Our customers keep road banks, ditches and overgrown plots, where an operator on foot or on a seat is at risk. We need a radio-controlled tracked mulching mower that one person can run from a safe distance.

1. Volume: 300 machines a year.
2. The mulching head is 1,000 mm wide between its sides. It handles grass and standing brush, and the operator changes from one to the other by remote.
3. Cutting height is set by remote, from 20 mm or lower up to at least 180 mm.
4. It pushes standing stems over ahead of the cutter with 3,400 N.
5. It climbs 20 degrees without a time limit, turns on such banks, and stands on them with the power off.
6. Travel speed is at least 2.5 km/h.
7. With the head in any position it stays within 2,500 mm long, 1,350 mm wide and 1,200 mm high. Mass is at most 700 kg with an empty tank.
8. Clearance under the body is at least 85 mm, for the stubs it leaves.
9. It runs on petrol, for at least 75 minutes at full engine power per fill.
10. Any electric traction supply is 48 V nominal.
11. It works with a 2.4 GHz ten-channel handset, which we buy separately. A stop button on the machine, or loss of radio, stops engine and travel.
12. Worn cutters are changed one at a time in the field with hand tools.
13. It works in rain, mud, dust and flying chips. A branch or a person bearing on top with 1,000 N must not reach the engine.

The maker has machining, sheet-metal, tube, welding, coating and assembly shops. Outside suppliers provide castings, forgings, mouldings, rubber goods, engines, hydraulics and electronics.

---

**What the bank and the brush ask**

I estimate 530 kg. At 20 degrees, with rolling resistance 0.1, the tracks must pull 530 × 9.81 × (0.342 + 0.094) = 2,270 N. The 3,400 N push is 0.65 of the weight, about what the tracks can grip with, so it is a short peak. It also tries to lift the head about its pivot.

**Main choices**

| Question | Chosen | Rejected, and why |
|---|---|---|
| Cutter | Fixed teeth on a drum | Swinging flails fold back from a standing stem |
| Power to the drum | Belts by way of a shaft on the lift pivot | One belt from engine to drum: lifting the head shortens the centres by 18 mm, so the belt falls about 36 mm slack |
| Engine position | Crankshaft across the machine | A lengthwise crankshaft needs a bevel box and a jointed shaft |
| Track drive | Electric motors on worm reducers | In-line reducers: two 230 mm motors between walls 573 mm apart leave 56 mm a side for a 50:1 reducer |
| Sprocket | Raised, behind the middle | At ground level the reducer would hang below the floor |

**A drum that keeps its belts while it lifts**

The bought V-twin gives 18 kW at 3,600 rpm, or 47.7 N m. A centrifugal clutch drives three wedge belts to the cross shaft, and three more reach the drum. Each stage runs 125 to 142 mm, so the drum turns at 3,600 × (125/142)² = 2,790 rpm, just under the 2,800 rpm of its bearings. The head swings in four bronze bushes about the cross shaft's axis, so no belt changes length.

The drum is a 127 mm tube with 64 teeth in four helices, stepped 14.25 mm apart. One M12 screw holds each tooth, and a ledge in its holder stops it turning. Holders are welded on first and the tube ends faced afterwards, so that welding distortion does not tilt the stub shafts. Those are pressed in once the end plugs are welded.

**Holding the head down against a tree**

Two electro-hydraulic rods each pull 5 kN and push 8 kN.

- Lifting: their arm is at least 166 mm, which gives 1,660 N m. A 200 kg head with its weight at the drum, at most 451 mm ahead, asks 885 N m.
- Pushing, head lowest: 3,400 N × 0.578 m = 1,965 N m, against 2,660 N m from the rods.
- Pushing, head highest: 3,400 N × 0.785 m = 2,670 N m, against 3,130 N m.

For mowing, the rods can be pinned by hand in slots instead, so that the lowered head floats on its skids.

The push bar's box beam sees 3,400 × 984 / 4 = 836 N m, about 75 MPa. Its 7.94 mm uprights reach about 120 MPa at the hood-stop holes, or twice that if one end takes the whole blow. S355 carries both.

A hood on three hinges covers the front for grass and folds up for brush. Its rod gives 1,000 N × 43 mm = 43 N m. A 10 kg hood with its weight 140 mm out asks 14 N m.

**Torque at the sprockets**

Eleven teeth at 72 mm pitch act at 126 mm. Each 1,500 W motor gives 4.8 N m, which through 50:1 at 75 % makes 180 N m. Both tracks then pull 2,860 N without a time limit. With rolling resistance the push asks (3,400 + 520) / 2 × 0.126 = 247 N m a side, within the 340 N m peak. A worm cannot be trusted to hold while it moves, so each motor has a spring-applied 6 N m brake. That is 300 N m at the sprocket, against 112 N m to stand on 20 degrees.

The price of the raised sprocket is a lap of only 54 degrees. Its teeth reach right through the track and have steep flanks, and screws at the front idler keep the track tight. The waist of the road wheel below clears the teeth by a little over 3 mm.

**Air, fuel and electricity in one narrow body**

The fan draws through a screen behind the left panel, and the screen lifts out for cleaning. The tank sits on rubber in a drip tray that drains below the floor, with a steel shield between it and the silencer.

Four 12 V batteries make the 48 V rail, kept up by a belt-driven 6 kW generator. A fifth feeds starter, rods, lamps and controls. Looms follow the inner frame walls. The hood rod's lead crosses the lift pivot in a slack loop, and all three rod leads unplug at the front panel.

**What each family is made of**

| Pieces | Material | Process and what it asks |
|---|---|---|
| Frame, track plates, head, push bar | S355 | Laser, brake and saw; tabs set the lift lugs in line |
| Covers, tank | DC01 | Laser and brake; reliefs where bends meet |
| Cover cage | S235 tube | Bent to one radius; cross members notched to fit the rails |
| Wheels, axles, drive and cross shafts, pulleys | C45 | Turned; bearing seats kept free of powder |
| Sprockets | Wear steel, 450 HB | Laser cut, bolted to turned hubs |
| Teeth, 19,200 a year | 42CrMo4 | Drop forged with 5 degrees of draft, hardened, ground; numerous enough to pay for dies |
| Pivot bushes | Phosphor bronze | Turned, grooved for grease |

Engine, clutch, generator, motors, reducers, rods, tracks, belts, bearings and most electrics are bought.

**Assembly and service**

Reducers, motors and track units go on the welded frame first, then engine and batteries. Battery leads are fitted and capped while the batteries are open from above. Shelf with generator, deck with tank and controls, head, cage, covers and looms follow. Jack screws set all three belt drives.

**Check against the brief**

The model that follows doesn't have the six changes called for below yet; all hold up its release.

1. 300 a year, about six a week: the processes suit it; the hours in each shop are to be worked out.
2. Head: width met, 1,000 mm between side plates. The teeth sweep 922 mm of it. How they cut grass and brush is to be tested. Remote change-over is missed: the hood moves by remote, but to let the head float for mowing the lift pins are moved by hand. The rods need a float valve worked by remote, throttled so that a raised head sinks slowly; the valve, its room on the rods and its circuit are to be worked out.
3. Cutting height: met, about 14 to 220 mm. The rods have no position sensor, so the operator judges height by eye.
4. Push: met for bar, rods and drives by calculation; the tracks' grip is to be tested, and the head's welds are to be proof-loaded.
5. Banks: climbing met for pull up to 668 kg, but the reducers' heat, 375 W each, and the engine's oil supply at that tilt are to be tested; standing met. Turning is to be tested: I estimate 290 to 336 N m a side, nearly all of the peak; if it takes more, larger reducers must go in.
6. Speed: met, 60 rpm × 0.792 m = 2.85 km/h.
7. Size: met, about 2,245 mm long with the head lowest, 1,201 mm wide, 1,063 mm high with it highest. Mass: 530 kg by estimate, to be weighed; 15 % more would still pass.
8. Clearance: missed by 1 mm. It is 99 mm under the cross tubes, but the tracks' tension blocks, which reach 9 to 10 mm past the tracks on either side, end at 101 − 17 = 84 mm and must be made shallower. The tubes' end flanges, close against the track plates, would come down to 84 mm if they were 80 mm deep, and miss the 85 mm. They are 71 mm deep, with their lower bolts only 17 mm below the tube's middle, and end at 89 mm, which leaves 4 mm for the rubber treads to give.
9. Fuel: met by estimate on the level, missed on steep banks. 12.1 litres above the outlet, at 8.5 litres an hour (0.35 kg/kWh), last 85 minutes. Nose up at 20 degrees, 3.6 litres lie out of the outlet's reach, which leaves 60 minutes; the tank needs a pick-up that follows the fuel.
10. 48 V: met.
11. Stopping: met by the button, which drops the contactor and earths the magneto. Loss of radio relies on the receiver's failsafe. In case the receiver itself fails, the relay board also stops engine and travel once valid signals have ceased for 0.5 s, which is 0.4 m at full speed. Both are to be tested. The receiver has ten channels at 2.4 GHz; the handset's protocol is still to be asked of the buyer.
12. Cutters: met, one screw each.
13. Weather: to be tested. The 1,000 N: met where it lands on the cage, where one rail reaches 212 MPa under a load at mid-span, against the 235 MPa at which S235 yields; on the bonnet sheet between the tubes it is to be tested.

**Weak spots**

- The drum has no brake. It turns whenever the engine exceeds 2,000 rpm, and coasts for an estimated 18 to 35 s after a stop. An electric clutch with a brake that closes without current must replace the centrifugal one; its stopping time, and its room beside the generator's pulley on the crankshaft, are to be worked out.
- The shut hood ends about 240 mm above the ground, so thrown objects need a test and a safe distance. A chain curtain must close that gap; its hanging, clear of the teeth, and the load on the hood's rod are to be worked out.
- The track tensioner has no spring. A neglected track can jump its teeth. On a bank the brakes hold through them, so each idler must be free to slide on a spring. Nose down or in reverse, the track pulls the idler back with up to 2 × 340 / 0.126 = 5,400 N, and the spring must not give way to that; its size is to be worked out.

design.py (build123d, millimetres) builds the pieces and their assembly, and ends with product, the parts list, where each made piece names the folder of its shop programs. Its other words: bodies: what moves as one, the first standing still; joins: how the copies of a body hold; joints: a tree, each at 0 in the pose drawn; stops: copies that meet at the end of a range; loops: pins that close a linkage; couples: gears, screws, belts and cables; rolls: how it runs on the floor; order: each copy with the way it comes from, and how far; show: about six seconds of the product at work; along: threaded on before the wire is fixed; yearly: how many are made in a year; spec: the ratings, loads, sizes and flows of such a product; drives: what moves each axis; tools: tool points with their payload; harnesses: wires and cables with their ends, holds and runs, cut to length. Part 1 of 5:

FILE: design.py
"""Radio-controlled tracked carrier with a 1000 mm mulching head. The head faces -y, +x is the machine's left."""

import math
from collections import defaultdict
from contextlib import contextmanager

from build123d import *


# ---------------------------------------------------------------- stock and fits
THIN, PANEL, TRAY = 1.52, 1.9, 3.04
WALL = 3.42
PLATE, QUARTER, HEAVY, THICK = 4.76, 6.35, 7.94, 9.53
LUG = 12.7
BEND_R = {THIN: 2, PANEL: 2, TRAY: 3.5, WALL: 4, PLATE: 9}
RELIEF = 3.5  # at the ends of bends that meet
BOX, BOX_WALL, BOX_R = 50.8, 3, 5
PITCH = {3: 0.5, 4: 0.7, 5: 0.8, 6: 1, 8: 1.25, 10: 1.5, 12: 1.75, 14: 2, 16: 2}
CLEAR = {3: 3.4, 4: 4.5, 5: 5.5, 6: 6.6, 8: 9, 10: 11, 12: 13.5, 14: 15, 16: 17.5}
HEXAGON = {5: (8, 3.5, 4.7, 6.2), 6: (10, 4, 5.2, 7), 8: (13, 5.3, 6.8, 9.2), 10: (16, 6.4, 8.4, 11.4),
           12: (18, 7.5, 10.8, 14.4), 14: (21, 8.8, 12.8, 17), 16: (24, 10, 14.8, 19.6)}  # flats, head, nut, lock nut
KEYS = {25: (8, 7, 32, 4, 3.3), 35: (10, 8, 80, 5, 3.3), 40: (12, 8, 50, 5, 3.3)}  # DIN 6885: b, h, l, shaft and hub depth
BEARINGS = {6005: (25, 32, 47, 12), 6205: (25, 33.6, 52, 15)}  # ISO 15: bore, inner ring, outside, width
CLINCH = {5: (6.4, 8.7, 2), 6: (8.7, 11, 4)}  # self-clinching nuts: hole, body, height
WASHERS = {6: (6.4, 12, 1.6), 10: (10.5, 20, 2), 16: (17, 30, 3)}  # ISO 7089
SLIP, PULLEY_SLIP, RUN, PIN_PLAY = 0.02, 0.04, 0.08, 0.22  # off the shaft
PRESS = 0.02  # interference of a bearing ring
SIDES = {"left": 1, "right": -1}

# ---------------------------------------------------------------- frame
FRAME_X = 290
WALL_X = FRAME_X - WALL
NOSE_Y, TAIL_Y = 605, 1880
BELLY_Z, SILL_Z, DECK_Z = 150, 400, 630
FLOOR_Z = BELLY_Z + WALL
CROSS_Y = (975, 1540)  # cross tubes that carry the track frames
CROSS_Z = BELLY_Z - BOX / 2
TRACK_BOLTS = [(y, z) for y in (-52, 52) for z in (-17, 8)]  # about a cross tube
SHELF_Z, SHELF_Y, SHELF_BOLT_Y = 445, (1255, 1770), (1320, 1530, 1740)
DECK_Y, DECK_BOLT_Y = (1245, 1780), (1275, 1510, 1750)
TRAY_X, TRAY_LIP, TRAY_BOLT_DROP = WALL_X - 0.7, 36, 22  # shelf and deck slide down between the coated walls, which their bolts draw in
SHELF_BEAM, SHELF_BEAM_Y = 25.4, 1385  # box section under the generator
HEAT_SHIELD = (-265, 30, 1233, 770)  # bent up from the deck between silencer and tank: its ends, face and top
BUMPER_DEPTH = 127  # it stands 30 beyond stop button, isolator and aerial
DUCT_X, DUCT_Y, DUCT_MOUTH, DUCT_LIP = 217, (730, 1100), 220, 40  # it is open on top, so that a brush reaches the fan's grille
INTAKE_H, INTAKE_TOP, INTAKE_FOOT = 210, 20, 67  # the screened intake stands on the duct, behind the side panel, and lifts out under the bonnet
SCREEN_SLOT, SCREEN_PITCH, SCREEN_SLOTS = (3, 48), (4.6, 51), (77, 4)  # 0.044 m2 open, twice the fan's own grille
DUCT_TIES, DUCT_WAY, DUCT_GROMMET = [(y, 300) for y in (1170, 1020, 810)], (WALL_X - 16, 300), (14, 20)  # the power loom passes through it
AIR_SLOT, AIR_PITCH, AIR_SLOTS, AIR_Z = (88, 8), (13, 94), (22, 2), 271  # the warm air leaves through the right wall
EARTH_STUD = (118, 1690)
REAR_RAIL_Y = (1785, 1860)
WALL_TIES = [(1520, 560), (1410, 560), (1300, 560)]  # bridges for cable ties
DROP_TIES = [(1230, z) for z in (470, 290)]  # keep the engine's loom on the right wall, off the generator's belt and the silencer
SILL_TIES, AERIAL_TIE = [(x, 648) for x in (160, 50, -80)], (1770, 545)
FLOOR_TIE, RAIL_TIE = (-130, 1265), (-125, 1814)
SHELF_GROMMETS = [(112, 1500), (108, 1420)]
SHELF_VENTS = {(-190, 1475): (130, 120), (-225, 1320): (70, 70), (210, 1657): (100, 90), (-205, 1710): (100, 70)}  # over reducers and motors

# ---------------------------------------------------------------- tracks
TRACK_X, TRACK_W, LINKS = 387, 150, 38
CARCASS, TREAD_H, CORD, HORN_H = 20, 16, 8, 20
WHEEL_R, ROLLER_R, WHEEL_W, DISC_W, WHEEL_HUB = 65, 50, 74, 14, 56
WHEEL_WAIST, WAIST_AT, WHEEL_BORE, SEAL_RELIEF = 43, 21, 35, 41  # the waist clears the sprocket's teeth
AXLE_Z = TREAD_H + CARCASS + WHEEL_R
IDLER = (604, AXLE_Z)
ROAD_WHEELS = [(y, AXLE_Z) for y in (830, 1110, 1390, 1690)]
SPROCKET, SPROCKET_R, SPROCKET_TIP, SPROCKET_TEETH = (1395, 268), 118, 142, 11  # the teeth reach right through the track
CLIMB = math.atan2(SPROCKET[1] - AXLE_Z, SPROCKET[0] - IDLER[0]) + math.asin((SPROCKET_R - WHEEL_R) / math.dist(SPROCKET, IDLER))
TOP_ROLLERS = [(y, AXLE_Z + (y - IDLER[0]) * math.tan(CLIMB) + (WHEEL_R - ROLLER_R) / math.cos(CLIMB)) for y in (900, 1090)]
PLATE_GAP = 110
INNER_X, OUTER_X = TRACK_X - PLATE_GAP / 2 - QUARTER, TRACK_X + PLATE_GAP / 2 + PLATE  # the track frame's two outer faces
AXLE_D, AXLE_THREAD, AXLE_END = 20, 16, 27
STACK_PLAY, SEAT_SPARE = 0.3, 0.2  # on each side of a wheel as it goes into its fork, and behind each outer ring
SLEEVE, SPACER_D, SPACER_PILOT, SPACER_PRESS = (31.75, 24), 30, 20, 0.03  # the spacers reach through the bearings into the sleeve
WHEEL_HOLES = {WHEEL_R: (8, 25, 44), ROLLER_R: (10, 14, 36)}  # number, size and circle
SLIDE_L, TENSION_Y, TENSION_RISE = 54, 700, 11
IDLER_TRAVEL = (-14, 36)  # ahead to tighten the track, astern to take it off
HUB_D, HUB_L, HUB_FLANGE, HUB_SEAT, HUB_PCD = 70, 64, 124, 28, 100
HUB_SPACER, HUB_RECESS, COLLAR_D, COLLAR_L = (50.8, 44.45), 8, 47, 10  # the hub is clamped between this tube and the collar
UNIT_A, UNIT_E, UNIT_G, UNIT_HUB, UNIT_Z, UNIT_BORE, UNIT_RING = 130, 102, 16, 36, 51.2, 40, 51.8  # UCF208, ISO 3228
UNIT_BOLTS = [(a * UNIT_E / 2, b * UNIT_E / 2) for a in (-1, 1) for b in (-1, 1)]
GRUB_Z, GRUB_TURNS, CAP_EAR = 43.2, (30, 150), 48

# ---------------------------------------------------------------- track drives
REDUCER_X, REDUCER_W, REDUCER_BORE, WORM_RISE, WORM_RATIO = 208, 140, 35, 90, 50
REDUCER_HALF, REDUCER_FOOT, REDUCER_TOP, WORM_D = 56, 103, 135, 30  # one start of module 3: a lead of 5.7 degrees
REDUCER_SPIGOT, REDUCER_BOLTS = 95, [(a * 46, b * 46) for a in (-1, 1) for b in (-1, 1)]
MOTOR_FACE, MOTOR_A, MOTOR_L, MOTOR_SPIGOT, MOTOR_SHAFT = 130, 130, 200, 110, 22  # 130 servo flange; the brake lies in the tail
MOTOR_BOLTS = [(a * 51.3, b * 51.3) for a in (-1, 1) for b in (-1, 1)]
DRIVE_SHAFT_X = REDUCER_X - REDUCER_W / 2 + 1  # short of the hollow shaft, so that the end bolt clamps
DRIVE_SHAFT_L = 360
HUB_X = TRACK_X - LUG / 2 - HUB_SEAT
COLLAR_AT = HUB_X + HUB_L - DRIVE_SHAFT_X
DRIVE_KEYS = {REDUCER_BORE: REDUCER_W - 55, UNIT_BORE: round(COLLAR_AT - 30)}

# ---------------------------------------------------------------- engine and belts
PTO_X, CRANK_H, CRANK_D, CRANK_L, CRANK_KEY = -130, 133, 25.4, 110, 6.35  # SAE J609 one-inch shaft
CRANK_TAP, CRANK_TAP_PITCH = 9.525, 25.4 / 24  # its end is tapped 3/8-24 UNF
CRANK = (960, FLOOR_Z + CRANK_H)
ENGINE_FEET = [(x, y) for x in (40, 145) for y in (-98, 98)]
SILENCER_AT, SILENCER_D, SILENCER_L = (-59, 0, 312), 140, 470
GENERATOR_H = 85
GENERATOR = (1375, SHELF_Z + PLATE + GENERATOR_H)
GENERATOR_FEET = [(x, y) for x in (50, 160) for y in (-55, 55)]
SLIDE_BOLTS, SLIDE_TAIL, KEEPER_Y = [(-35, 1276), (30, 1276)], (-55, 5, 1496.5), 1472  # its slide is clamped in front, and runs under a keeper behind
JACK_L, JACK_GAP, ENGINE_HALF = 70, 10, 118.7  # jack screws: their length, from a block to the end of the travel, from the crank to where they bear
ENGINE_JACKS = [(-105, -1), (40, 1)]  # one pushes against the belts, the other holds the crank square
BELT_W, BELT_H, BELT_UP, GROOVE_PITCH, GROOVE_H = 13, 10, 2.8, 15, 14  # ISO 4183 section SPA: three belts of 8 kW each
FLANK = math.tan(math.radians(19))
SMALL_PULLEY, LARGE_PULLEY, GENERATOR_PULLEY = 125, 142, 100  # the drum stays under the 2800 rpm of its bearings
PULLEY_W, PULLEY_NOSE, PULLEY_BORE, CRANK_PULLEY_W = 50, 5, 25, 19
PULLEY_HUB, PULLEY_RECESS, END_WASHER_D = 47, 50, 46  # the end washer lies in a recess
PULLEY_HOLES = {LARGE_PULLEY: (8, 24, 42.5), SMALL_PULLEY: (8, 18, 38)}  # number, size and circle of the holes that lighten them
GROOVES = [PULLEY_NOSE + PULLEY_W / 2 + k * GROOVE_PITCH for k in (-1, 0, 1)]
TUBE_X = (-560, -217)  # the two ends of the cross shaft's tube
TUBE_L, TUBE_D, TUBE_WALL, JOURNAL_D, JOURNAL_L = TUBE_X[1] - TUBE_X[0], 66.675, 9.525, 65, 64
TUBE_BOLTS = [(a * 36, b * 36) for a in (-1, 1) for b in (-1, 1)]
SHAFT_END, END_TAP, CROSS_SHAFT_D = PULLEY_HUB - 1, 25, 31.75
END_FLOAT = 0.6  # the cross shaft's outer rings slide in their seats by so much
JOCKEY, JOCKEY_R, JOCKEY_HUB, JOCKEY_POST, JOCKEY_WAY = (323, 31), 50, 44, 31, 103  # on the back of the slack run: it tightens belts of 1352 to 1390
JOCKEY_BOLTS, JOCKEY_BLOCK, JOCKEY_JACK, JOCKEY_SPIGOT = [(-52, 45), (52, 45)], 62, 118, (20, 7)  # up from its axis: clamp bolts, tapped block, jack screw's head
ENGINE_TRAVEL, GENERATOR_TRAVEL, JOCKEY_TRAVEL = (-22, 22), (-25, 20), (-6, 30)  # in their slots, to set the belts

# ---------------------------------------------------------------- head: (u, v) run rearward and up from the drum's axis
PIVOT, HEAD_PIVOT, LIFTED, LIFT_RANGE = (470, 215), (440, 97), 11, (-4, 26.5)  # degrees above the level
HEAD = Pos(0, *PIVOT) * Rot(-LIFTED, 0, 0) * Pos(0, -HEAD_PIVOT[0], -HEAD_PIVOT[1])
HEAD_X = 500
CHEEK_X = HEAD_X + HEAVY
SHELL = [(0, 199), (125, 226), (350, 90), (350, -50)]
SHELL_SLOTS = [(-83, 62), (83, 62)]  # in its back wall
SLOPE = math.atan2(SHELL[1][1] - SHELL[2][1], SHELL[2][0] - SHELL[1][0])
BEAM_AT = 180  # down the shell's slope
ARM_X, FORK_GAP, BUSH_D, BUSH_FLANGE = 250, 21, 73, 3.2
BUSH_PRESS, BUSH_BORE = 0.09, 65.3  # the bore closes as the bush is pressed in, and four welded lugs must line up
LUG_EYE, LUG_TABS, LUG_TAB = 56, (200, 340), 30  # tabs in the nose set the lugs in line
NIPPLE_AT, GREASE_WAY, GREASE_GROOVE = 140, 3, 67  # each bush is greased through its lug, a cross hole and a groove
CIRCLIP, CIRCLIP_SLOT, TRUNNION_PLAY, TRUNNION_TIP = (62, 6.4, 2.5), 2.65, 1.5, 5  # DIN 471 65: groove, width, thickness
LIFT_PIN, LIFT_BASE, LIFT_EAR, LIFT_SHUT, LIFT_STROKE = 16, (572, 385), (185, 272), 270, 100
# Pinned in the arms' round holes, as drawn, the rods hold the head down while the bar pushes.
LIFT_FLOAT, FLOAT_RISE = 30, 28  # pinned in these slots instead and run out, they let it ride on its skids from 4 degrees under the level to 6 above
ARM_EYE, ARM_SCREW = 54, -45  # the eye's radius and the angle of its set screw
E_CLIPS, PIN_TIP = {16: (12, 23, 1.3), 10: (8, 16, 1)}, 3  # DIN 6799 by the pin's size: groove, outside, thickness
LIFT_GRIP = FORK_GAP + 2 * LUG
SKID = [(-156, -35), (-140, -85), (-82, -117), (275, -117), (325, -90), (335, -28)]
SKID_W, SKID_BOLTS = 42, [(-112, -52), (290, -55)]
BAR_BOLTS = {16: (90, 252), 12: (208, 197)}
TOP_BEAM, TOP_BEAM_H = (-83, 713), 69.85
GUSSET_W, GUSSET_H, GUSSET_LEAN = 140, 162, 15
HOOD_AXIS, HOOD_LEAN, HOOD_SWING, HOOD_OFFSET, HOOD_W, HOOD_H = (65, 251), 17.5, 97, 14, 980, 278
HOOD = Pos(0, *HOOD_AXIS) * Rot(HOOD_LEAN, 0, 0)
HINGE_X, HINGE_PIN, HINGE_GAP = (-330, 0, 330), 10, 14.7
HINGE_GRIP = HINGE_GAP + 2 * PLATE
HOOD_LEVER, HOOD_ROD_BASE, HOOD_ROD_SHUT, HOOD_STROKE = (60, 28), (319, 295), 205, 100
HOOD_STOP = (12 - HOOD_OFFSET, 190)
HOOD_BUFFER, STIFFENER, STIFFENER_AT = (25, 20), (920, 40), 206  # the open hood lies on a buffer on each stop bolt, and a flat bar spans between them
GUARD_X, GUARD_DEPTH, GUARD_TOP, GUARD_FOOT = -626, 64, 103, -92
GUARD = [(-72, GUARD_TOP), (-102, 5), (-60, GUARD_FOOT), (520, GUARD_FOOT), (588, -25), (592, 30), (528, GUARD_TOP)]
GUARD_BRACKETS, GUARD_BRACKET_W, GUARD_BOLT_RISE = (122, 372), 45, 23
GUARD_POSTS, GUARD_LIP, GUARD_SCREWS = [(120, 35), (120, -55), (395, -62)], 26, (110, 370)  # of the plate that closes its back
DRUM_D, DRUM_WALL, DRUM_X = 127, 7.938, 486
DRUM_BORE = DRUM_D - 2 * DRUM_WALL
PLUG_D, PLUG_L, PLUG_FLANGE, PLUG_BEVEL = 111, 58, 6, 3  # the tube's bore centres a plug, and its faced end sets it square
PLUG_X, WEIGHT_RECESS, RING_RECESS = DRUM_X - PLUG_L, (100, 11), 76
STUB_D, STUB_SEAT, STUB_GRIP, STUB_PRESS = 47, 40, 40, 0.06
WRAP_RING, WRAP_RING_L = (69.85, 63.5), 24  # a fixed ring covers each journal, and runs in the plug's recess with a gap of 3
SLOT_COVER_W, SLOT_COVER_SCREWS = 80, [(-44, -92), (44, -92)]  # its plate closes the side plate's slot, and keeps the bearing's bolts from turning
WEIGHT_R, WEIGHT_ARC = 39, 100  # two weights in each plug cancel when opposite, and give 3 kg mm when welded side by side
TEETH, TOOTH_STEP, TOOTH_TURN, TOOTH_R = 64, 14.25, 22.5, 88
HELIX_MARK, HELIX_ANGLE = (28, 13, 62, 47), 40  # the tooth of each helix that stands at this angle ahead of the top: opposite helices balance each other
TOOTH_A, TOOTH_L, TOOTH_DRAFT, TOOTH_DISH = 24, 21, 5, 26
HOLDER_W, HOLDER_BACK, HOLDER_SEAT, HOLDER_NOSE, HOLDER_TOP = 19.05, -19, 8, 23, TOOTH_R + 11
HOLDER_LEDGE = TOOTH_R - TOOTH_A / 2 + 0.4  # keeps the tooth from turning
HOLDER_HOLE, HOLDER_SINK, HOLDER_STOCK = 13, 14, 1.2  # ISO 273 fine, sunk for the fillet under the screw's head; milled off the three seats
PLUG_VENTS = [(0, -44), (0, 44)]

# ---------------------------------------------------------------- cage and covers
CAGE_X, CAGE_D, CAGE_WALL, CAGE_BEND = 288, 28.575, 3, 60
RAIL = [(636, SILL_Z + QUARTER), (636, 556), (1330, 836), (1820, 760), (1820, DECK_Z + QUARTER)]
RAKE = math.degrees(math.atan2(RAIL[2][1] - RAIL[1][1], RAIL[2][0] - RAIL[1][0]))
FALL = math.degrees(math.atan2(RAIL[3][1] - RAIL[2][1], RAIL[3][0] - RAIL[2][0]))
FRONT_RUN, REAR_RUN = (Pos(0, *RAIL[2]) * Rot(angle, 0, 0) for angle in (RAKE, FALL))  # y runs along the rail from its apex
HOOP_AT, HOOP_X, HOOP_H, HINGE_TUBE_AT, NOTCH_D = -32, 192, 80, -70, 31.75
CAGE_TUBE_L = 2 * CAGE_X - 18
FOOT_BOLTS = (-36, -62)  # inward from a post
TAB_W, TAB_OUT, TAB_HOLE = 30, 48, 35
SHOULDER, ROOF = -25, 130  # how the side panels and the rear cover leave the rail, from the level
PANEL_TABS = [(FRONT_RUN, -650), (FRONT_RUN, -400), (FRONT_RUN, -115), (REAR_RUN, 70), (REAR_RUN, 270)]
PANEL_START, PANEL_SHOULDER, PANEL_TOE, PANEL_EDGE = -695, (17, 56), (328, 700, 300), (306, 645)
POST_TAB, POST_TAB_Z, POST_TAB_HOLE = (60, 20), 477, 38  # lapped on the cage's front post, behind the screw in the panel's front edge
GILLS, GILL_PITCH = 5, 28
COVER_TABS = [(REAR_RUN, 150), (REAR_RUN, 390)]
LAMP_X, LAMP_POST, LAMP_FOOT = 149, 13, 9
BONNET = Pos((FRONT_RUN * Pos(0, HINGE_TUBE_AT, 0)).position) * Rot(10.5, 0, 0) * Pos(0, -18, CAGE_D / 2 + PLATE)  # origin under the hinge line
BONNET_L, BONNET_REAR, BONNET_FRONT, BONNET_SWING = 495, 250, 190, 90
SNOUT = BONNET * Pos(0, -BONNET_L, 0) * Rot(27, 0, 0)
SNOUT_L, SNOUT_NOTCH, CHIN = 168, -122, (268, 637, 568)
BONNET_HINGE_X, BONNET_HINGE_H, LEAF_HOLES = 150, 5, [(-15, 18), (15, 18)]
STAY_X, STAY_TOP, STAY_BASE = 220, (-88, -42), (1192, 546)  # the gas spring: on the bonnet, on the frame
STAY_L, STAY_STROKE, STAY_ROD, STAY_TUBE, STAY_BODY = 365, 150, 6, 15, 180
STAY_PIN, STAY_EYE, STAY_T, STAY_END = 6.1, 12, 6, 16  # its eyes
STAY_SCREW, STAY_SHOULDER, STAY_TAP = 6, 10, 12
LATCH = SNOUT * Pos(0, -84, 0)
LATCH_PAN, LATCH_BOLTS, LATCH_AXIS, LATCH_SWING = (66, 96), [(a * 41, b * 55) for a in (-1, 1) for b in (-1, 1)], (0, 34, -8), 30
LATCH_SLIDE = 10.5  # lets the hook go under its striker when the latch is fitted
BACK_Y, BACK_X, BACK_Z, BACK_BOLTS = 1945, 225, (206, 745), [(1860, 250), (1860, 560)]
FASCIA = Pos(0, NOSE_Y - PANEL, SILL_Z + 8) * Rot(-12, 0, 0)
FRONT_BOLTS = [(-110, 368), (110, 368)]
SHIELD_BOLTS = [(-125, 200), (-125, 300)]
WINDOW, WINDOW_RISE, COVER_LIP = (190, 125), 36, (215, -35)

# ---------------------------------------------------------------- tank and electrics
TANK, TANK_Y, NECK_Y, NECK_D, NECK_H = (370, 236, 153), 1415, 1490, 60, 120
TANK_PAD, PAD_FITTED = (25, 40), 8.5  # rubber of 10 under, beside and over the tank, which touches no steel
TANK_Z = THIN + PAD_FITTED  # over the deck
TANK_TOP = TANK_Z + TANK[2] + THIN
DRIP_H, DRAIN, FLOOR_DRAIN, SPIGOT, SPIGOT_L = 40, (178, 1304), (200, 1225), (9, 6), 25  # what leaks into the tray runs out under the floor
STRAP_X, STRAP_LEG, STRAP_BOLT = 110, TANK[1] / 2 + 15, TANK[1] / 2 + 33
STRAP_GAP, STRAP_FOOT, FOAM, FOAM_FITTED = 10, 28, 10, 7  # of the batteries' bar
BAR_W, BAR_H = 44, 18  # the channel that holds the batteries down
OUTLET, OUTLET_L, OUTLET_PITCH, TAP_SEAL = (70, 16), 20, 1.25, (10.7, 16, 1.5)  # M10 x 1.25 for the tap, on a bonded seal
NECK_HOLE = NECK_D + 10  # in the rear cover, closed by a rubber collar so that spilt petrol runs off outside
BATTERY, BATTERY_Y, BATTERY_STEP, POLE_X = (181, 77, 167), 1630, 77, 70
BANK_L = 5 * BATTERY_STEP
BAR_Z = PANEL + BATTERY[2] + FOAM_FITTED
CASE, CASE_Y, CASE_LIPS, GROMMET_D = (350, 180, 85), 1682, (22, 11), 25
GASKET, GASKET_FITTED = 3, 2
GLAND_SIZES = {12: (15, 21, 7, 5), 20: (25, 27, 8, 6), 25: (30, 30, 9, 6)}  # EN 62444, pitch 1.5: flats, height, thread, lock nut
GLANDS = {"Power gland": (25, 12.5, 1, -8), "Supply gland": (20, 11.5, 1, -56), "Signal gland": (20, 11.3, -1, -18), "Aerial gland": (12, 2.8, -1, 25)}  # thread, cable, side, y
GLAND_Z = 25
CASE_BOLTS = [(a * 140, b * 68) for a in (-1, 1) for b in (-1, 1)]
LID_BOLTS = [(a * (CASE[0] / 2 + 12), b * 60) for a in (-1, 1) for b in (-1, 1)]
BOARD, BOARD_AT, STANDOFF = (212, 124, 1.6), (0, -18), 10
BOARD_HOLES = [(x, y) for x in (-100, 0, 100) for y in (-56, 56)]
POWER_PLUG = ["LEFT_A", "LEFT_B", "RIGHT_A", "RIGHT_B", "HOOD_A", "HOOD_B", "LAMP", "GND"]
SIGNAL_PLUG = ["START", "KILL", "FEED", "THROTTLE", "GND", "LEFT", "RIGHT", "GND", "FEED", "SAFE", "COIL", "GND", "KEY", "FEED"]
SWITCH_Y, SWITCH_Z, SWITCH_W, SWITCH_BOLT_X = 1938, 555, 320, 80
AERIAL_X, STOP_X, ISOLATOR_X = -120, -40, 50
FUSES = {"Main fuse": (215, 1735), "Converter fuse": (215, 1580), "Battery fuse": (145, 1312)}
SHELF_UNITS = {"Servo controller": ((0, 1610), [(a * 125, b * 55) for a in (-1, 1) for b in (-1, 1)]),
               "Contactor": ((-215, 1610), [(-22, -36), (22, -36), (-22, 36), (22, 36)]),
               **{name: (at, [(-52, 0), (52, 0)]) for name, at in FUSES.items()},
               "Converter": ((200, 1410), [(0, -60), (0, 60)])}
UNIT_CASES = {"Servo controller": (220, 146, 50), "Contactor": (62, 46, 60), "Converter": (76, 96, 36), **dict.fromkeys(FUSES, (80, 32, 22))}
STUD_X = {"Servo controller": 90, "Contactor": 17, "Isolator": 16, **dict.fromkeys(FUSES, 26)}  # two M6 studs on each
STUD_SEAT, RING_T, STOP_DEPTH, ISOLATOR_DEPTH, SOCKET_L = 6, 1.5, 44, 34, 16
STARTER_BLOCK, RECTIFIER, TERMINAL_BLOCK, TERMINAL_X = (130, 200, -20), (140, 95, 18), (100, 40, 36), 35  # on engine and generator
FUSE_STUD = (-34, 0, 12)  # the generator's fuse sits on its plus stud
FUEL_PUMP = (215, 180, 205)
ROD_SOCKETS = {"left lift rod": 110, "hood rod": 0, "right lift rod": -130}  # across the front panel


# ================================================================ shapes that many pieces share
RISING = (Align.CENTER, Align.CENTER, Align.MIN)
HANGING = (Align.CENTER, Align.CENTER, Align.MAX)


def spot(frame, *point):
    """A point of a frame, in the coordinates that the frame stands in."""
    return tuple((frame * Pos(*point)).position)


def facing(point, way, x_dir=None):
    return Plane(point, x_dir=x_dir, z_dir=way).location


def flipped(point):
    return (-point[0], *point[1:])


def polar(radius, angle, centre=(0, 0)):
    return centre[0] + radius * math.cos(math.radians(angle)), centre[1] + radius * math.sin(math.radians(angle))


def on_slope(along, above=0):
    """A point over the sloping back of the head's shell."""
    return SHELL[1][0] + along * math.cos(SLOPE) + above * math.sin(SLOPE), SHELL[1][1] - along * math.sin(SLOPE) + above * math.cos(SLOPE)


def off_rail(run, along, out, angle):
    """A point on the outside of a cover that lies on the left rail's tabs."""
    lift = (PLATE / 2 + PANEL) * (1 if angle < 90 else -1)
    return spot(run * Pos(CAGE_X, along, 0) * Rot(0, -angle, 0), out, 0, lift)


def tab_place(run, along, angle, side):
    """A tab's frame: x points away from the rail, z toward the cover."""
    turn = angle if side > 0 else 180 - angle
    return run * Pos(side * CAGE_X, along, 0) * Rot(0, -turn, 0) * Rot(0 if math.cos(math.radians(turn)) > 0 else 180, 0, 0)


def outline(corners):
    """A flat face from corners (x, y) or (x, y, radius)."""
    face = Face(Wire.make_polygon([c[:2] for c in corners]))
    for x, y, radius in (c for c in corners if len(c) > 2 and c[2]):
        face = face.fillet_2d(radius, [face.vertices().sort_by_distance((x, y, 0))[0]])
    return face if face.normal_at().Z > 0 else -face


def wrap(circles):
    """The line of a belt round circles (x, y, radius), which are listed anticlockwise; one on its back has a negative radius."""
    runs = []
    for a, b in zip(circles, circles[1:] + circles[:1]):
        angle = math.degrees(math.atan2(b[1] - a[1], b[0] - a[0]) - math.acos((a[2] - b[2]) / math.dist(a[:2], b[:2])))
        runs.append((angle, polar(a[2], angle, a), polar(b[2], angle, b), b))
    edges = []
    for (angle, start, end, b), (leave, onward, *_) in zip(runs, runs[1:] + runs[:1]):
        lap = (leave - angle) % math.copysign(360, b[2])
        edges += [Edge.make_line(start, end), Edge.make_three_point_arc(end, polar(b[2], angle + lap / 2, b), onward)]
    return Wire(edges)


def holes(points, d):
    with Locations(*points):
        Circle(d / 2, mode=Mode.SUBTRACT)


def slots(points, length, width, angle=0):
    with Locations(*points):
        SlotOverall(length, width, rotation=angle, mode=Mode.SUBTRACT)


def setting_slots(points, travel, width, angle=90):
    """Slots that let a bolt at each point be set anywhere within its travel."""
    with BuildSketch(mode=Mode.PRIVATE) as cuts, Locations(*[polar(sum(travel) / 2, angle, p) for p in points]):
        SlotCenterToCenter(travel[1] - travel[0], width, rotation=angle)
    return cuts.sketch


def tie_bridges(points, angle=0):
    """A pair of slots for a cable tie round a loom that runs at an angle to the sketch's x."""
    with BuildSketch(mode=Mode.PRIVATE) as bridges, Locations(*points), Locations(Rot(0, 0, angle)), GridLocations(0, 12, 1, 2):
        SlotOverall(12, 5)
    return bridges.sketch


def block(x, y, z, mode=Mode.ADD):
    """A box between the given pairs of coordinates."""
    with Locations((sum(x) / 2, sum(y) / 2, sum(z) / 2)):
        Box(x[1] - x[0], y[1] - y[0], z[1] - z[0], mode=mode)


def rod(start, way, d, length, mode=Mode.ADD):
    with Locations(facing(start, way)):
        Cylinder(d / 2, length, align=RISING, mode=mode)


def bore(start, way, d, length):
    rod(start, way, d, length, Mode.SUBTRACT)


def pierce(places, d, reach=12):
    with Locations(*places):
        Cylinder(d / 2, reach, mode=Mode.SUBTRACT)


def spin(profile, mode=Mode.ADD):
    """Revolves a half section of (diameter, z) about z."""
    revolve(Plane.XZ * outline([(d / 2, z) for d, z in profile]), Axis.Z, mode=mode)


def ring(outside, inside, length, edge=0.5):
    return [(inside, edge), (inside + 2 * edge, 0), (outside - 2 * edge, 0), (outside, edge), (outside, length - edge),
            (outside - 2 * edge, length), (inside + 2 * edge, length), (inside, length - edge)]


def vee_grooves(pitch_d, centres):
    rim, half = pitch_d + 2 * BELT_UP, BELT_W / 2
    root, low = rim - 2 * GROOVE_H, half - GROOVE_H * FLANK
    return [p for z in centres for p in ((rim, z - half), (root, z - low), (root, z + low), (rim, z + half))]


def key_seat(d, z):
    width, _, length, depth, _ = KEYS[d]
    seat = Plane((d / 2 - depth, 0, z), x_dir=(0, 0, 1), z_dir=(1, 0, 0))
    extrude(seat * Face(wrap([(-(length - width) / 2, 0, width / 2), ((length - width) / 2, 0, width / 2)])), depth + 1, dir=(1, 0, 0), mode=Mode.SUBTRACT)


def keyway(width, top, length):
    block((0, top), (-width / 2, width / 2), (-1, length + 1), Mode.SUBTRACT)


def box_tube(width, height, length):
    with BuildPart() as tube:
        with BuildSketch(Plane.YZ):
            RectangleRounded(width, height, BOX_R)
            RectangleRounded(width - 2 * BOX_WALL, height - 2 * BOX_WALL, BOX_R - BOX_WALL, mode=Mode.SUBTRACT)
        extrude(amount=length / 2, both=True)
    return tube.part


def bent_tube(corners):
    with BuildPart() as tube:
        with BuildLine() as path:
            FilletPolyline(*corners, radius=CAGE_BEND)
        with BuildSketch(Plane(corners[0], z_dir=Vector(corners[1]) - Vector(corners[0]))):
            Circle(CAGE_D / 2)
            Circle(CAGE_D / 2 - CAGE_WALL, mode=Mode.SUBTRACT)
        sweep(path=path.wire())
    return tube.part


def folded(facets, t):
    """Sheet folded to facets, given by their corners (x, y, z) or (x, y, z, radius) on one side of the sheet.

    The first facet runs anticlockwise as seen from that side. Each later one starts with the edge along which it is bent from an
    earlier one; its third corner sets its slope, and the rest fall onto its plane. Other edges that meet are left as seams.
    """
    radius, known, flats, folds = BEND_R[t], {}, [], []
    for corners in facets:
        keys = [tuple(round(v, 2) for v in c[:3]) for c in corners]
        points = [known.get(k, Vector(c[:3])) for k, c in zip(keys, corners)]
        normal = (points[1] - points[0]).cross(points[2] - points[0]).normalized()
        points = [p - normal * (p - points[0]).dot(normal) for p in points]
        rounds = [c[3] if len(c) > 3 else 0 for c in corners]
        known = dict(zip(keys, points)) | known
        if flats:
            parent, edge = next((f, i) for f in flats for i in range(len(f["keys"])) if {f["keys"][i - 1], f["keys"][i]} == set(keys[:2]))
            if parent["keys"][edge] != keys[0]:
                keys, points, rounds = ([v[1], v[0], *v[:1:-1]] for v in (keys, points, rounds))
        normal = sum((points[i - 1].cross(p) for i, p in enumerate(points)), Vector()).normalized()
        flat = dict(keys=keys, points=points, rounds=rounds, normal=normal, back=[0] * len(keys))
        for other in flats:
            for i in range(len(keys)):
                for j in range(len(other["keys"])):
                    if (keys[i - 1], keys[i]) == (other["keys"][j], other["keys"][j - 1]):
                        axis = (points[i - 1] - points[i]).normalized()
                        turn = math.atan2(other["normal"].cross(normal).dot(axis), other["normal"].dot(normal))
                        bent = other is parent and i == 1
                        back = (radius * bent + t * (turn > 0)) * math.tan(abs(turn) / 2) + (0 if bent else 0.2)
                        flat["back"][i] = other["back"][j] = back
                        if bent:
                            folds.append((other, j, flat, axis, turn))
        flats.append(flat)
    solids = []
    for flat in flats:
        points, normal, back = flat["points"], flat["normal"], flat["back"]
        inward = [normal.cross(p - points[i - 1]).normalized() for i, p in enumerate(points)]
        flat["cut"] = []
        for p, a, b, da, db in zip(points, inward, inward[1:] + inward[:1], back, back[1:] + back[:1]):
            c = a.dot(b)
            flat["cut"].append(p + (a * (da - c * db) + b * (db - c * da)) / (1 - c * c))
        plane = Plane(points[0], z_dir=normal)
        face = outline([(*tuple(plane.to_local_coords(p))[:2], r) for p, r in zip(flat["cut"], flat["rounds"])])
        solids.append(Solid.extrude(plane * face, normal * -t))
    for parent, j, flat, axis, turn in folds:
        start, down = parent["cut"][j - 1], -parent["normal"]
        a = start + axis * max(0, (flat["cut"][1] - start).dot(axis))
        b = start + axis * min((parent["cut"][j] - start).dot(axis), (flat["cut"][0] - start).dot(axis))
        if abs(turn) > math.radians(40):  # reliefs where a sharp bend meets another aslant
            before, after = (RELIEF if parent["back"][k] and abs(axis.dot(parent["cut"][k] - parent["cut"][k - 1])) > 0.01 else 0 for k in (j - 1, (j + 1) % len(parent["cut"])))
            a, b = a + axis * before, b - axis * after
        about = Axis(a + down * (radius + t), axis) if turn > 0 else Axis(a - down * radius, -axis)
        solids.append(Solid.revolve(Face(Wire.make_polygon([a, b, b + down * t, a + down * t])), math.degrees(abs(turn)), about))
    return solids[0].fuse(*solids[1:], tol=1e-4).clean()


def strip(profile, half):
    """The facets of a section of (y, z) that runs from x = -half to half; the metal lies to the right of its way."""
    rows = [[(-half, *p), (half, *p)] for p in profile]
    return [[*a, *b[::-1]] for a, b in zip(rows, rows[1:])]


def pan(corners, rise):
    """The facets of a tray: a floor, and a wall on each of its edges."""
    top = [tuple(Vector(c) + Vector(rise)) for c in corners]
    return [corners, *([corners[i - 1], corners[i], top[i], top[i - 1]] for i in range(len(corners)))]


def oblong(length, width, z=0):
    """The corners of a level rectangle, anticlockwise from below."""
    return [(-length / 2, -width / 2, z), (-length / 2, width / 2, z), (length / 2, width / 2, z), (length / 2, -width / 2, z)]


# ================================================================ frame
def floor_nuts():
    return [*(facing((x, NOSE_Y + WALL, z), (0, 1, 0)) for x, z in FRONT_BOLTS + SHIELD_BOLTS), facing((0, BATTERY_Y + BANK_L / 2 + STRAP_FOOT, BELLY_Z), (0, 0, -1))]


def make_floor_pan():
    with BuildPart() as floor:
        add(folded(strip([(TAIL_Y, 215), (TAIL_Y, BELLY_Z), (NOSE_Y, BELLY_Z), (NOSE_Y, SILL_Z), (NOSE_Y + 58, SILL_Z)], WALL_X), WALL))
        with BuildSketch(Plane.XY.offset(BELLY_Z)):
            add(setting_slots([(PTO_X + x, CRANK[0] + y) for x, y in ENGINE_FEET], ENGINE_TRAVEL, CLEAR[10]))
            with Locations((0, 700), (0, 1280)):
                Circle(15)  # drains
            add(tie_bridges([FLOOR_TIE]))
        extrude(amount=WALL, mode=Mode.SUBTRACT)
        with BuildSketch(Plane.XZ.offset(-NOSE_Y)):
            belts = TUBE_X[1] + GROOVES[1]
            with Locations((belts, 245)):
                RectangleRounded(54, 170, 8)  # way for the belts
            with Locations(*[(s * ARM_X, z) for s in (-1, 1) for z in LUG_TABS]), GridLocations(FORK_GAP + LUG, 0, 2, 1):
                Rectangle(LUG + 0.3, LUG_TAB + 0.2)
        extrude(amount=-WALL, mode=Mode.SUBTRACT)
        block((belts - 27, belts + 27), (NOSE_Y - 1, NOSE_Y + 40), (BELLY_Z - 1, 200), Mode.SUBTRACT)
        pierce([(s * (CAGE_X + x), RAIL[0][0], SILL_Z) for s in (-1, 1) for x in FOOT_BOLTS], CLEAR[8])
        pierce(floor_nuts(), CLINCH[6][0])
        pierce([(*EARTH_STUD, BELLY_Z)], 6)
        pierce([(*FLOOR_DRAIN, BELLY_Z)], SPIGOT[1])
        with BuildSketch(Plane.XY.offset(SILL_Z)):
            add(tie_bridges(SILL_TIES))
        extrude(amount=-WALL, mode=Mode.SUBTRACT)
    return floor.part


def frame_side_outline():
    with BuildSketch() as side:
        add(outline([(NOSE_Y, BELLY_Z, 10), (TAIL_Y, BELLY_Z, 10), (TAIL_Y, DECK_Z, 10), (1240, DECK_Z, 20), (1000, SILL_Z, 40), (NOSE_Y, SILL_Z, 10)]))
        holes([SPROCKET], REDUCER_SPIGOT + 0.5)
        holes([(SPROCKET[0] + y, SPROCKET[1] + z) for y, z in REDUCER_BOLTS], CLEAR[10])
        holes([(y, SHELF_Z - TRAY_BOLT_DROP) for y in SHELF_BOLT_Y] + [(y, DECK_Z - TRAY_BOLT_DROP) for y in DECK_BOLT_Y], CLEAR[6])
        holes(BACK_BOLTS, CLINCH[6][0])
        add(tie_bridges(WALL_TIES), mode=Mode.SUBTRACT)
        with Locations((1620, 343)):
            RectangleRounded(130, 90, 10, mode=Mode.SUBTRACT)  # air for the motor
    return side.sketch


def make_frame_side():
    with BuildPart() as side:
        with BuildSketch(Plane.YZ):
            add(frame_side_outline())
            add(tie_bridges([AERIAL_TIE]), mode=Mode.SUBTRACT)
            add(tie_bridges(DROP_TIES, 90), mode=Mode.SUBTRACT)
            with Locations((CRANK[0], AIR_Z)), GridLocations(*AIR_PITCH, *AIR_SLOTS):
                SlotOverall(*AIR_SLOT, rotation=90, mode=Mode.SUBTRACT)
        extrude(amount=WALL / 2, both=True)
    return side.part


def make_blind_frame_side():
    """The left wall shuts the fan off from the track."""
    with BuildPart() as side:
        with BuildSketch(Plane.YZ):
            add(frame_side_outline())
            add(tie_bridges(DUCT_TIES), mode=Mode.SUBTRACT)
        extrude(amount=WALL / 2, both=True)
    return side.part


def intake_screws():
    return [Pos(DUCT_X + INTAKE_FOOT / 2, y + s * (DUCT_LIP - 15), SILL_Z) for y, s in zip(DUCT_Y, (-1, 1))]


def duct_ways():
    return [facing((DUCT_WAY[0], y, DUCT_WAY[1]), (0, s, 0)) for y, s in zip(DUCT_Y, (-1, 1))]


def duct_lips(reach, z):
    """The facets by which duct and intake lie on each other."""
    return [[(DUCT_X, y, z), (reach, y, z), (reach, y + s * DUCT_LIP, z, 5), (DUCT_X, y + s * DUCT_LIP, z, 5)] for y, s in zip(DUCT_Y, (-1, 1))]


def make_fan_duct():
    with BuildPart() as duct:
        (front, rear), top = DUCT_Y, SILL_Z - THIN
        face = [(DUCT_X, rear, FLOOR_Z), (DUCT_X, front, FLOOR_Z), (DUCT_X, front, top), (DUCT_X, rear, top)]
        add(folded([face, *pan(face, (WALL_X - DUCT_X, 0, 0))[1::2], *duct_lips(WALL_X, top)], THIN))
        pierce([facing((DUCT_X, CRANK[0], CRANK[1] - 7), (1, 0, 0))], DUCT_MOUTH)
        pierce(intake_screws(), CLINCH[6][0])
        pierce(duct_ways(), DUCT_GROMMET[1])
    return duct.part


def make_air_intake():
    with BuildPart() as intake:
        (front, rear), foot, top = DUCT_Y, SILL_Z + THIN, SILL_Z + INTAKE_H
        back = [(DUCT_X, rear, foot), (DUCT_X, front, foot), (DUCT_X, front, top), (DUCT_X, rear, top)]
        ends = [[(DUCT_X, y, foot), (DUCT_X, y, top), (DUCT_X + INTAKE_TOP, y, top), (DUCT_X + INTAKE_FOOT, y, foot)] for y in DUCT_Y]
        add(folded([back, pan(back, (INTAKE_TOP, 0, 0))[-1], *ends, *duct_lips(DUCT_X + INTAKE_FOOT, foot)], THIN))
        pierce(intake_screws(), CLEAR[6] + 0.4)
    return intake.part


def screen_place():
    """The middle of the intake's open slope: y runs up it, z outward."""
    foot, top = Vector(DUCT_X + INTAKE_FOOT, sum(DUCT_Y) / 2, SILL_Z + THIN), Vector(DUCT_X + INTAKE_TOP, sum(DUCT_Y) / 2, SILL_Z + INTAKE_H)
    return facing((foot + top) / 2, Vector(0, 1, 0).cross(top - foot), (0, 1, 0))


def make_air_screen():
    with BuildPart() as screen:
        with BuildSketch():
            RectangleRounded(DUCT_Y[1] - DUCT_Y[0], round(math.hypot(INTAKE_H - THIN, INTAKE_FOOT - INTAKE_TOP)), 2)
            with GridLocations(*SCREEN_PITCH, *SCREEN_SLOTS):
                Rectangle(*SCREEN_SLOT, mode=Mode.SUBTRACT)
        extrude(amount=THIN)
    return screen.part


def make_cross_tube():
    return box_tube(BOX, BOX, 2 * (INNER_X - THICK))


def make_bumper():
    return box_tube(BUMPER_DEPTH, BOX, 2 * FRAME_X)


def make_track_flange():
    with BuildPart() as flange:
        with BuildSketch(Plane.YZ):
            with Locations((0, -0.5)):
                RectangleRounded(140, 71, 8)  # its lower edge stays 88 above the ground
            holes(TRACK_BOLTS, CLEAR[10])
            holes([(0, 0)], 12)  # vents the tube
        extrude(amount=THICK / 2, both=True)
    return flange.part


def lug_blank():
    with BuildPart() as lug:
        with BuildSketch(Plane.YZ):
            y, z = LIFT_BASE
            add(outline([(NOSE_Y, BELLY_Z + 8), (NOSE_Y, SILL_Z - 8), (y + 14, z + 26, 15), (y - 26, z + 26, 22), (y - 26, 325, 40), polar(LUG_EYE, 130, PIVOT), polar(LUG_EYE, 272, PIVOT)]))
            with Locations(PIVOT):
                Circle(LUG_EYE)
            with Locations(*[(NOSE_Y, tab) for tab in LUG_TABS]):
                Rectangle(2 * WALL, LUG_TAB)
            holes([PIVOT], BUSH_D)
            holes([LIFT_BASE], LIFT_PIN)
        extrude(amount=LUG / 2, both=True)
    return lug.part


def make_lift_lug():
    with BuildPart() as lug:
        add(lug_blank())
        bore((0, *PIVOT), (0, *polar(1, NIPPLE_AT)), 6, LUG_EYE + 2)
    return lug.part


def make_pivot_bush():
    with BuildPart() as bush:
        seat, end, middle = BUSH_D + BUSH_PRESS, BUSH_FLANGE + LUG, BUSH_FLANGE + LUG / 2
        near, far = middle - GREASE_WAY / 2 - 0.5, middle + GREASE_WAY / 2 + 0.5
        spin([(BUSH_BORE, 1), (BUSH_BORE + 2, 0), (85, 0), (86, 0.5), (86, BUSH_FLANGE), (seat, BUSH_FLANGE), (seat, end - 1), (seat - 1, end),
              (BUSH_BORE + 2, end), (BUSH_BORE, end - 1), (BUSH_BORE, far), (GREASE_GROOVE, far), (GREASE_GROOVE, near), (BUSH_BORE, near)])
        bore((0, 0, middle), (1, 0, 0), GREASE_WAY, BUSH_D)
    return bush.part


def make_rear_rail():
    with BuildPart() as rail:
        front, rear = REAR_RAIL_Y
        add(folded(strip([(front, DECK_Z - 42), (front, DECK_Z), (rear, DECK_Z)], WALL_X), WALL))
        pierce([(s * (CAGE_X + x), RAIL[-1][0], DECK_Z) for s in (-1, 1) for x in FOOT_BOLTS], CLEAR[8])
        pierce([(s * SWITCH_BOLT_X, rear - 18, DECK_Z) for s in (-1, 1)], CLINCH[6][0])
        with BuildSketch(Plane.XY.offset(DECK_Z)):
            add(tie_bridges([RAIL_TIE]))
        extrude(amount=-WALL, mode=Mode.SUBTRACT)
    return rail.part


def tray_nuts(z, in_lips, in_top):
    return [*(facing((s * (TRAY_X - TRAY), y, z - TRAY_BOLT_DROP), (-s, 0, 0)) for s in (-1, 1) for y in in_lips), *(facing((*p, z - TRAY), (0, 0, -1)) for p in in_top)]


def shelf_nuts():
    return tray_nuts(SHELF_Z, SHELF_BOLT_Y, SLIDE_BOLTS + [(at[0] + x, at[1] + y) for at, bolts in SHELF_UNITS.values() for x, y in bolts])


def deck_nuts():
    straps = [(a * STRAP_X, TANK_Y + b * STRAP_BOLT) for a in (-1, 1) for b in (-1, 1)]
    return tray_nuts(DECK_Z, DECK_BOLT_Y, straps + [(x, CASE_Y + y) for x, y in CASE_BOLTS])


def tray_top(ends, z):
    return [(TRAY_X, ends[0], z), (TRAY_X, ends[1], z), (-TRAY_X, ends[1], z), (-TRAY_X, ends[0], z)]


def generator_feet():
    return [(PTO_X + x, GENERATOR[0] + y) for x, y in GENERATOR_FEET]


def make_shelf():
    with BuildPart() as shelf:
        top, _, *lips = pan(tray_top(SHELF_Y, SHELF_Z), (0, 0, -TRAY_LIP))
        add(folded([top, *lips], TRAY))
        pierce(shelf_nuts(), CLINCH[6][0])
        with BuildSketch(Plane.XY.offset(SHELF_Z)):
            with Locations((PTO_X - 18, SHELF_Y[0])):
                SlotOverall(222, 36, rotation=90)  # way for the generator's belt
            add(setting_slots(generator_feet(), GENERATOR_TRAVEL, 16))  # for the heads of its bolts
            with Locations(SHELF_UNITS["Servo controller"][0]):
                RectangleRounded(210, 120, 15)  # air for the controller's base
            for at, size in SHELF_VENTS.items():
                with Locations(at):
                    RectangleRounded(*size, 15)
        extrude(amount=-TRAY, mode=Mode.SUBTRACT)
        pierce([(*p, SHELF_Z) for p in SHELF_GROMMETS], GROMMET_D)
    return shelf.part


def make_shelf_beam():
    return box_tube(SHELF_BEAM, SHELF_BEAM, 2 * round(TRAY_X - TRAY - BEND_R[TRAY] - 1))


def make_generator_slide():
    with BuildPart() as slide:
        with BuildSketch():
            (right, front), *_, (left, rear) = generator_feet()
            nose, (near, far, tail) = SLIDE_BOLTS[0][1] - GENERATOR_TRAVEL[1] - 10, SLIDE_TAIL
            add(outline([(near, nose, 6), (left + 18, nose, 6), (left + 18, rear + 15, 6), (far, rear + 15, 6), (far, tail, 6), (near, tail, 6), (near, rear + 15, 6),
                         (right - 18, rear + 15, 6), (right - 18, front - 13, 6), (near, front - 13, 6)]))
            holes(generator_feet(), CLEAR[8])
            add(setting_slots(SLIDE_BOLTS, GENERATOR_TRAVEL, CLEAR[6], -90), mode=Mode.SUBTRACT)
        extrude(amount=PLATE)
    return slide.part


def make_slide_keeper():
    with BuildPart() as keeper:
        with BuildSketch(Plane.XZ):
            near, far, roof = SLIDE_TAIL[0] - 0.3, SLIDE_TAIL[1] + 0.3, PLATE + 0.5
            add(outline([(near - 20, 0), (near, 0), (near, roof), (far, roof), (far, 0), (far + 20, 0), (far + 20, 18, 5), (near - 20, 18, 5)]))
        extrude(amount=-PLATE)
    return keeper.part


def make_deck():
    with BuildPart() as deck:
        right, left, face, crown = HEAT_SHIELD
        tongue = [(x, y, DECK_Z) for x, y in ((right, DECK_Y[0]), (right, face), (left, face), (left, DECK_Y[0]))]
        top = tray_top(DECK_Y, DECK_Z)
        add(folded([top + tongue, *pan(top, (0, 0, -TRAY_LIP))[2::2], [*tongue[1:3], (left, face, crown, 10), (right, face, crown, 40)]], TRAY))
        pierce(deck_nuts(), CLINCH[6][0])
        with BuildSketch(Plane.XY.offset(DECK_Z)):
            with Locations((-232, CASE_Y - 30), (232, CASE_Y - 30)):
                RectangleRounded(70, 150, 20)  # ways for the looms
            with Locations((0, CASE_Y)):
                RectangleRounded(250, 120, 15)  # the control box covers it
            with Locations((0, TANK_Y)):  # the drip tray is welded round this opening, from below
                RectangleRounded(TANK[0] - 20, TANK[1] - 2 * TANK_PAD[1] - 26, 15)
                RectangleRounded(2 * STRAP_X - 60, TANK[1] - 20, 15)
            with Locations(DRAIN):
                Circle(14)
        extrude(amount=-TRAY, mode=Mode.SUBTRACT)
    return deck.part


def make_tank_strap():
    with BuildPart() as strap:
        half = [(STRAP_LEG, TANK_TOP + PAD_FITTED + TRAY), (STRAP_LEG, TRAY), (STRAP_BOLT + 12, TRAY)]
        add(folded(strip([flipped(p) for p in half[::-1]] + half, TANK_PAD[0] / 2), TRAY))
        pierce([(0, s * STRAP_BOLT, 0) for s in (-1, 1)], CLEAR[6])
    return strap.part

def make_drip_tray():
    with BuildPart() as tray:
        add(folded(pan(oblong(TANK[0] + 2 * TANK_Z, TANK[1] + 2 * TANK_Z), (0, 0, DRIP_H)), THIN))  # the corners are seam welded
        pierce([(DRAIN[0], DRAIN[1] - TANK_Y, 0)], SPIGOT[1])
        with BuildSketch(Plane.XZ.offset(TANK[1] / 2)), Locations((OUTLET[0], DRIP_H)):
            SlotCenterToCenter(2 * (DRIP_H - TANK_Z - OUTLET[1]), 32, rotation=90)  # for the tank's outlet
        extrude(amount=TANK_Z, mode=Mode.SUBTRACT)
    return tray.part


def make_drain_spigot():
    outside, inside = SPIGOT
    with BuildPart() as spigot:
        spin([(inside, 0), (15, 0), (15, 5), (outside, 5), (outside, SPIGOT_L - 2), (outside - 1, SPIGOT_L), (inside, SPIGOT_L)])
    return spigot.part


def make_battery_bar():
    """Its nose hooks into the post, so that one screw at the tail frees the batteries."""
    with BuildPart() as bar:
        leg, hole = BANK_L / 2 + STRAP_GAP, BANK_L / 2 + STRAP_FOOT
        web, *rest = strip([(-leg - 10, BAR_Z + PANEL), (leg, BAR_Z + PANEL), (leg, PANEL), (hole + 12, PANEL)], BAR_W / 2 - PANEL)
        add(folded([web, *rest, *pan(web, (0, 0, BAR_H - PANEL))[1::2]], PANEL))
        pierce([(0, hole, 0)], CLEAR[6])
    return bar.part


def make_battery_post():
    with BuildPart() as post:
        with BuildSketch(Plane.XZ):
            add(outline([(-35, 0), (35, 0), (35, BAR_Z + BAR_H + 14, 6), (-35, BAR_Z + BAR_H + 14, 6)]))
            with Locations((0, BAR_Z + BAR_H)):
                Rectangle(BAR_W + 2, BAR_H + 6, align=(Align.CENTER, Align.MAX), mode=Mode.SUBTRACT)
        extrude(amount=TRAY)
    return post.part


def make_battery_tray():
    with BuildPart() as tray:
        add(folded(pan(oblong(BATTERY[0] + 7, BANK_L + 10), (0, 0, 30)), PANEL))
    return tray.part


def make_battery_link():
    with BuildPart() as link:
        with BuildSketch():
            SlotCenterToCenter(BATTERY_STEP, 20)
            holes([(-BATTERY_STEP / 2, 0)], CLEAR[6])
            slots([(BATTERY_STEP / 2, 0)], 9, CLEAR[6])  # the blocks differ by a millimetre
        extrude(amount=PANEL)
    return link.part


def make_tank_tub():
    with BuildPart() as tub:
        add(folded(pan(oblong(*TANK[:2]), (0, 0, TANK[2])), THIN))  # the corners are seam welded
        pierce([facing((OUTLET[0], -TANK[1] / 2, OUTLET[1]), (0, 1, 0))], 9)
    return tub.part


def make_tank_lid():
    with BuildPart() as lid:
        with BuildSketch():
            RectangleRounded(TANK[0] + 7, TANK[1] + 7, 4)
            holes([(0, NECK_Y - TANK_Y)], NECK_D - 9)
        extrude(amount=THIN)
    return lid.part


def make_filler_neck():
    with BuildPart() as neck:
        spin([(50.8, 0), (NECK_D, 0), (NECK_D, NECK_H - 1.5), (NECK_D - 3, NECK_H), (50.8, NECK_H)])  # M60 x 2 for the cap
    return neck.part


def tapped_boss(d, length, thread):
    with BuildPart() as boss:
        spin([(thread, 0), (d - 1, 0), (d, 0.5), (d, length - 0.5), (d - 1, length), (thread, length)])
    return boss.part


def make_tank_outlet():
    return tapped_boss(24, OUTLET_L, 10)


def gland_place(name):
    *_, s, y = GLANDS[name]
    return facing((s * CASE[0] / 2, y, GLAND_Z), (s, 0, 0), (0, 1, 0))


def make_control_box():
    with BuildPart() as case:
        rim, brim = oblong(*CASE), oblong(CASE[0] + 2 * CASE_LIPS[0], CASE[1] + 2 * CASE_LIPS[1], CASE[2])
        lips = [[rim[k - 1], rim[k], brim[k], brim[k - 1]] for k in range(4)]
        add(folded(pan(oblong(*CASE[:2]), (0, 0, CASE[2])) + lips, THIN))  # the corners are seam welded, and dressed flat under the gasket
        pierce([(*p, 0) for p in CASE_BOLTS], CLEAR[6])
        pierce([(*p, CASE[2]) for p in LID_BOLTS], CLINCH[5][0])
        pierce([(BOARD_AT[0] + a, BOARD_AT[1] + b, 0) for a, b in BOARD_HOLES], 4.2)
        for name, (d, *_) in GLANDS.items():
            pierce([gland_place(name)], d + 0.2)
    return case.part


def make_control_lid():
    with BuildPart() as lid:
        top = oblong(CASE[0] + 2 * CASE_LIPS[0], CASE[1] + 2 * CASE_LIPS[1] + 8, THIN)[::-1]
        add(folded([top, *pan(top, (0, 0, -16))[1::2]], THIN))
        pierce([(*p, 0) for p in LID_BOLTS], CLEAR[5])
    return lid.part


def make_relay_board():
    with BuildPart() as board:
        with BuildSketch():
            Rectangle(*BOARD[:2])
            holes(BOARD_HOLES, 3.2)
        extrude(amount=BOARD[2])
    return board.part


def make_switch_panel():
    with BuildPart() as panel:
        add(folded(strip([(REAR_RAIL_Y[1] - 34, DECK_Z + TRAY), (SWITCH_Y, DECK_Z + TRAY), (SWITCH_Y, SWITCH_Z - 62)], SWITCH_W / 2), TRAY))
        pierce([(s * SWITCH_BOLT_X, REAR_RAIL_Y[1] - 18, DECK_Z) for s in (-1, 1)], CLEAR[6])
        pierce([facing((x, SWITCH_Y, SWITCH_Z), (0, 1, 0)) for x in (AERIAL_X, STOP_X, ISOLATOR_X)], 22.3)  # IEC 60947-5-1 panel holes
    return panel.part


# ================================================================ track units
def track_plate_outline(crown):
    with BuildSketch() as plate:
        add(Face(wrap([(IDLER[0] - 2, AXLE_Z, 52), (*ROAD_WHEELS[-1], 54), crown])))
        holes(ROAD_WHEELS + TOP_ROLLERS, AXLE_D + 0.3)
        add(setting_slots([IDLER], IDLER_TRAVEL, AXLE_D + 0.3, 0), mode=Mode.SUBTRACT)
    return plate.sketch


def make_inner_track_plate():
    with BuildPart() as plate:
        with BuildSketch(Plane.YZ):
            add(track_plate_outline((*TOP_ROLLERS[-1], 30)))
            for at, *size in (((1250, AXLE_Z + 42), 216, 108), ((1050, 198), 190, 52, 3), ((775, 140), 90, 60, 45)):  # let mud out
                slots([at], *size)
            holes([(y + a, CROSS_Z + b) for y in CROSS_Y for a, b in TRACK_BOLTS], CLEAR[10])
        extrude(amount=QUARTER / 2, both=True)
    return plate.part


def make_outer_track_plate():
    with BuildPart() as plate:
        with BuildSketch(Plane.YZ):
            add(track_plate_outline((*SPROCKET, 106)))
            holes([SPROCKET], 60)
            holes([polar(UNIT_E / math.sqrt(2), 90 * k, SPROCKET) for k in range(4)], CLEAR[14])
            for k in range(5):
                slots([(1040 + 48 * k, 152 + 3 * k)], 52 + 5 * k, 16, 62)
            slots([(850, 132)], 110, 12, 4)
        extrude(amount=PLATE / 2, both=True)
    return plate.part


def make_plate_spacer():
    return box_tube(BOX, BOX, PLATE_GAP)


def make_tension_block():
    with BuildPart() as part:
        with BuildSketch():
            add(outline([(0, -17), (24, -17, 8), (24, 17, 8), (0, 17)]))
            holes([(TENSION_RISE, 0)], 10)
        extrude(amount=LUG / 2, both=True)
    return part.part


def make_tension_slide():
    with BuildPart() as slide:
        with BuildSketch(Plane.YZ):
            RectangleRounded(SLIDE_L, SLIDE_L, 4)
            holes([(0, 0)], AXLE_D + 0.5)
        extrude(amount=LUG / 2, both=True)
    return slide.part


def track_wheel(radius):
    """Two discs that straddle the track's horns, with a seat for a 6005 bearing in each."""
    with BuildPart() as wheel:
        seat, width = BEARINGS[6005][2] - PRESS, BEARINGS[6005][3] + SEAT_SPARE
        half = [(WHEEL_BORE, width + 2), (SEAL_RELIEF, width + 2), (SEAL_RELIEF, width), (seat, width), (seat, 1), (seat + 2, 0), (2 * radius - 4, 0), (2 * radius, 2),
                (2 * radius, DISC_W - 2), (2 * radius - 4, DISC_W), (WHEEL_HUB, DISC_W), (WHEEL_HUB, WAIST_AT), (WHEEL_WAIST, WAIST_AT)]
        spin(half + [(d, WHEEL_W - z) for d, z in half[::-1]])
    return wheel.part


def wheel_holes(radius):
    count, _, circle = WHEEL_HOLES[radius]
    return [polar(circle, (k + 0.5) * 360 / count) for k in range(count)]


def drilled_wheel(radius):
    with BuildPart() as wheel:
        add(track_wheel(radius))
        pierce(wheel_holes(radius), WHEEL_HOLES[radius][1], 2 * WHEEL_W)
    return wheel.part


def make_road_wheel():
    return drilled_wheel(WHEEL_R)


def make_top_roller():
    return drilled_wheel(ROLLER_R)


def stud_axle(grip):
    with BuildPart() as axle:
        shoulder, d = grip / 2 - 1, AXLE_D - SLIP
        end = shoulder + AXLE_END
        half = [(d, shoulder - 1), (d - 2, shoulder), (AXLE_THREAD, shoulder), (AXLE_THREAD, end - 1.5), (AXLE_THREAD - 3, end), (0, end)]
        spin(half + [(d, -z) for d, z in half[::-1]])
    return axle.part


def make_wheel_axle():
    return stud_axle(OUTER_X - INNER_X)


def make_idler_axle():
    return stud_axle(OUTER_X - INNER_X + 2 * LUG)
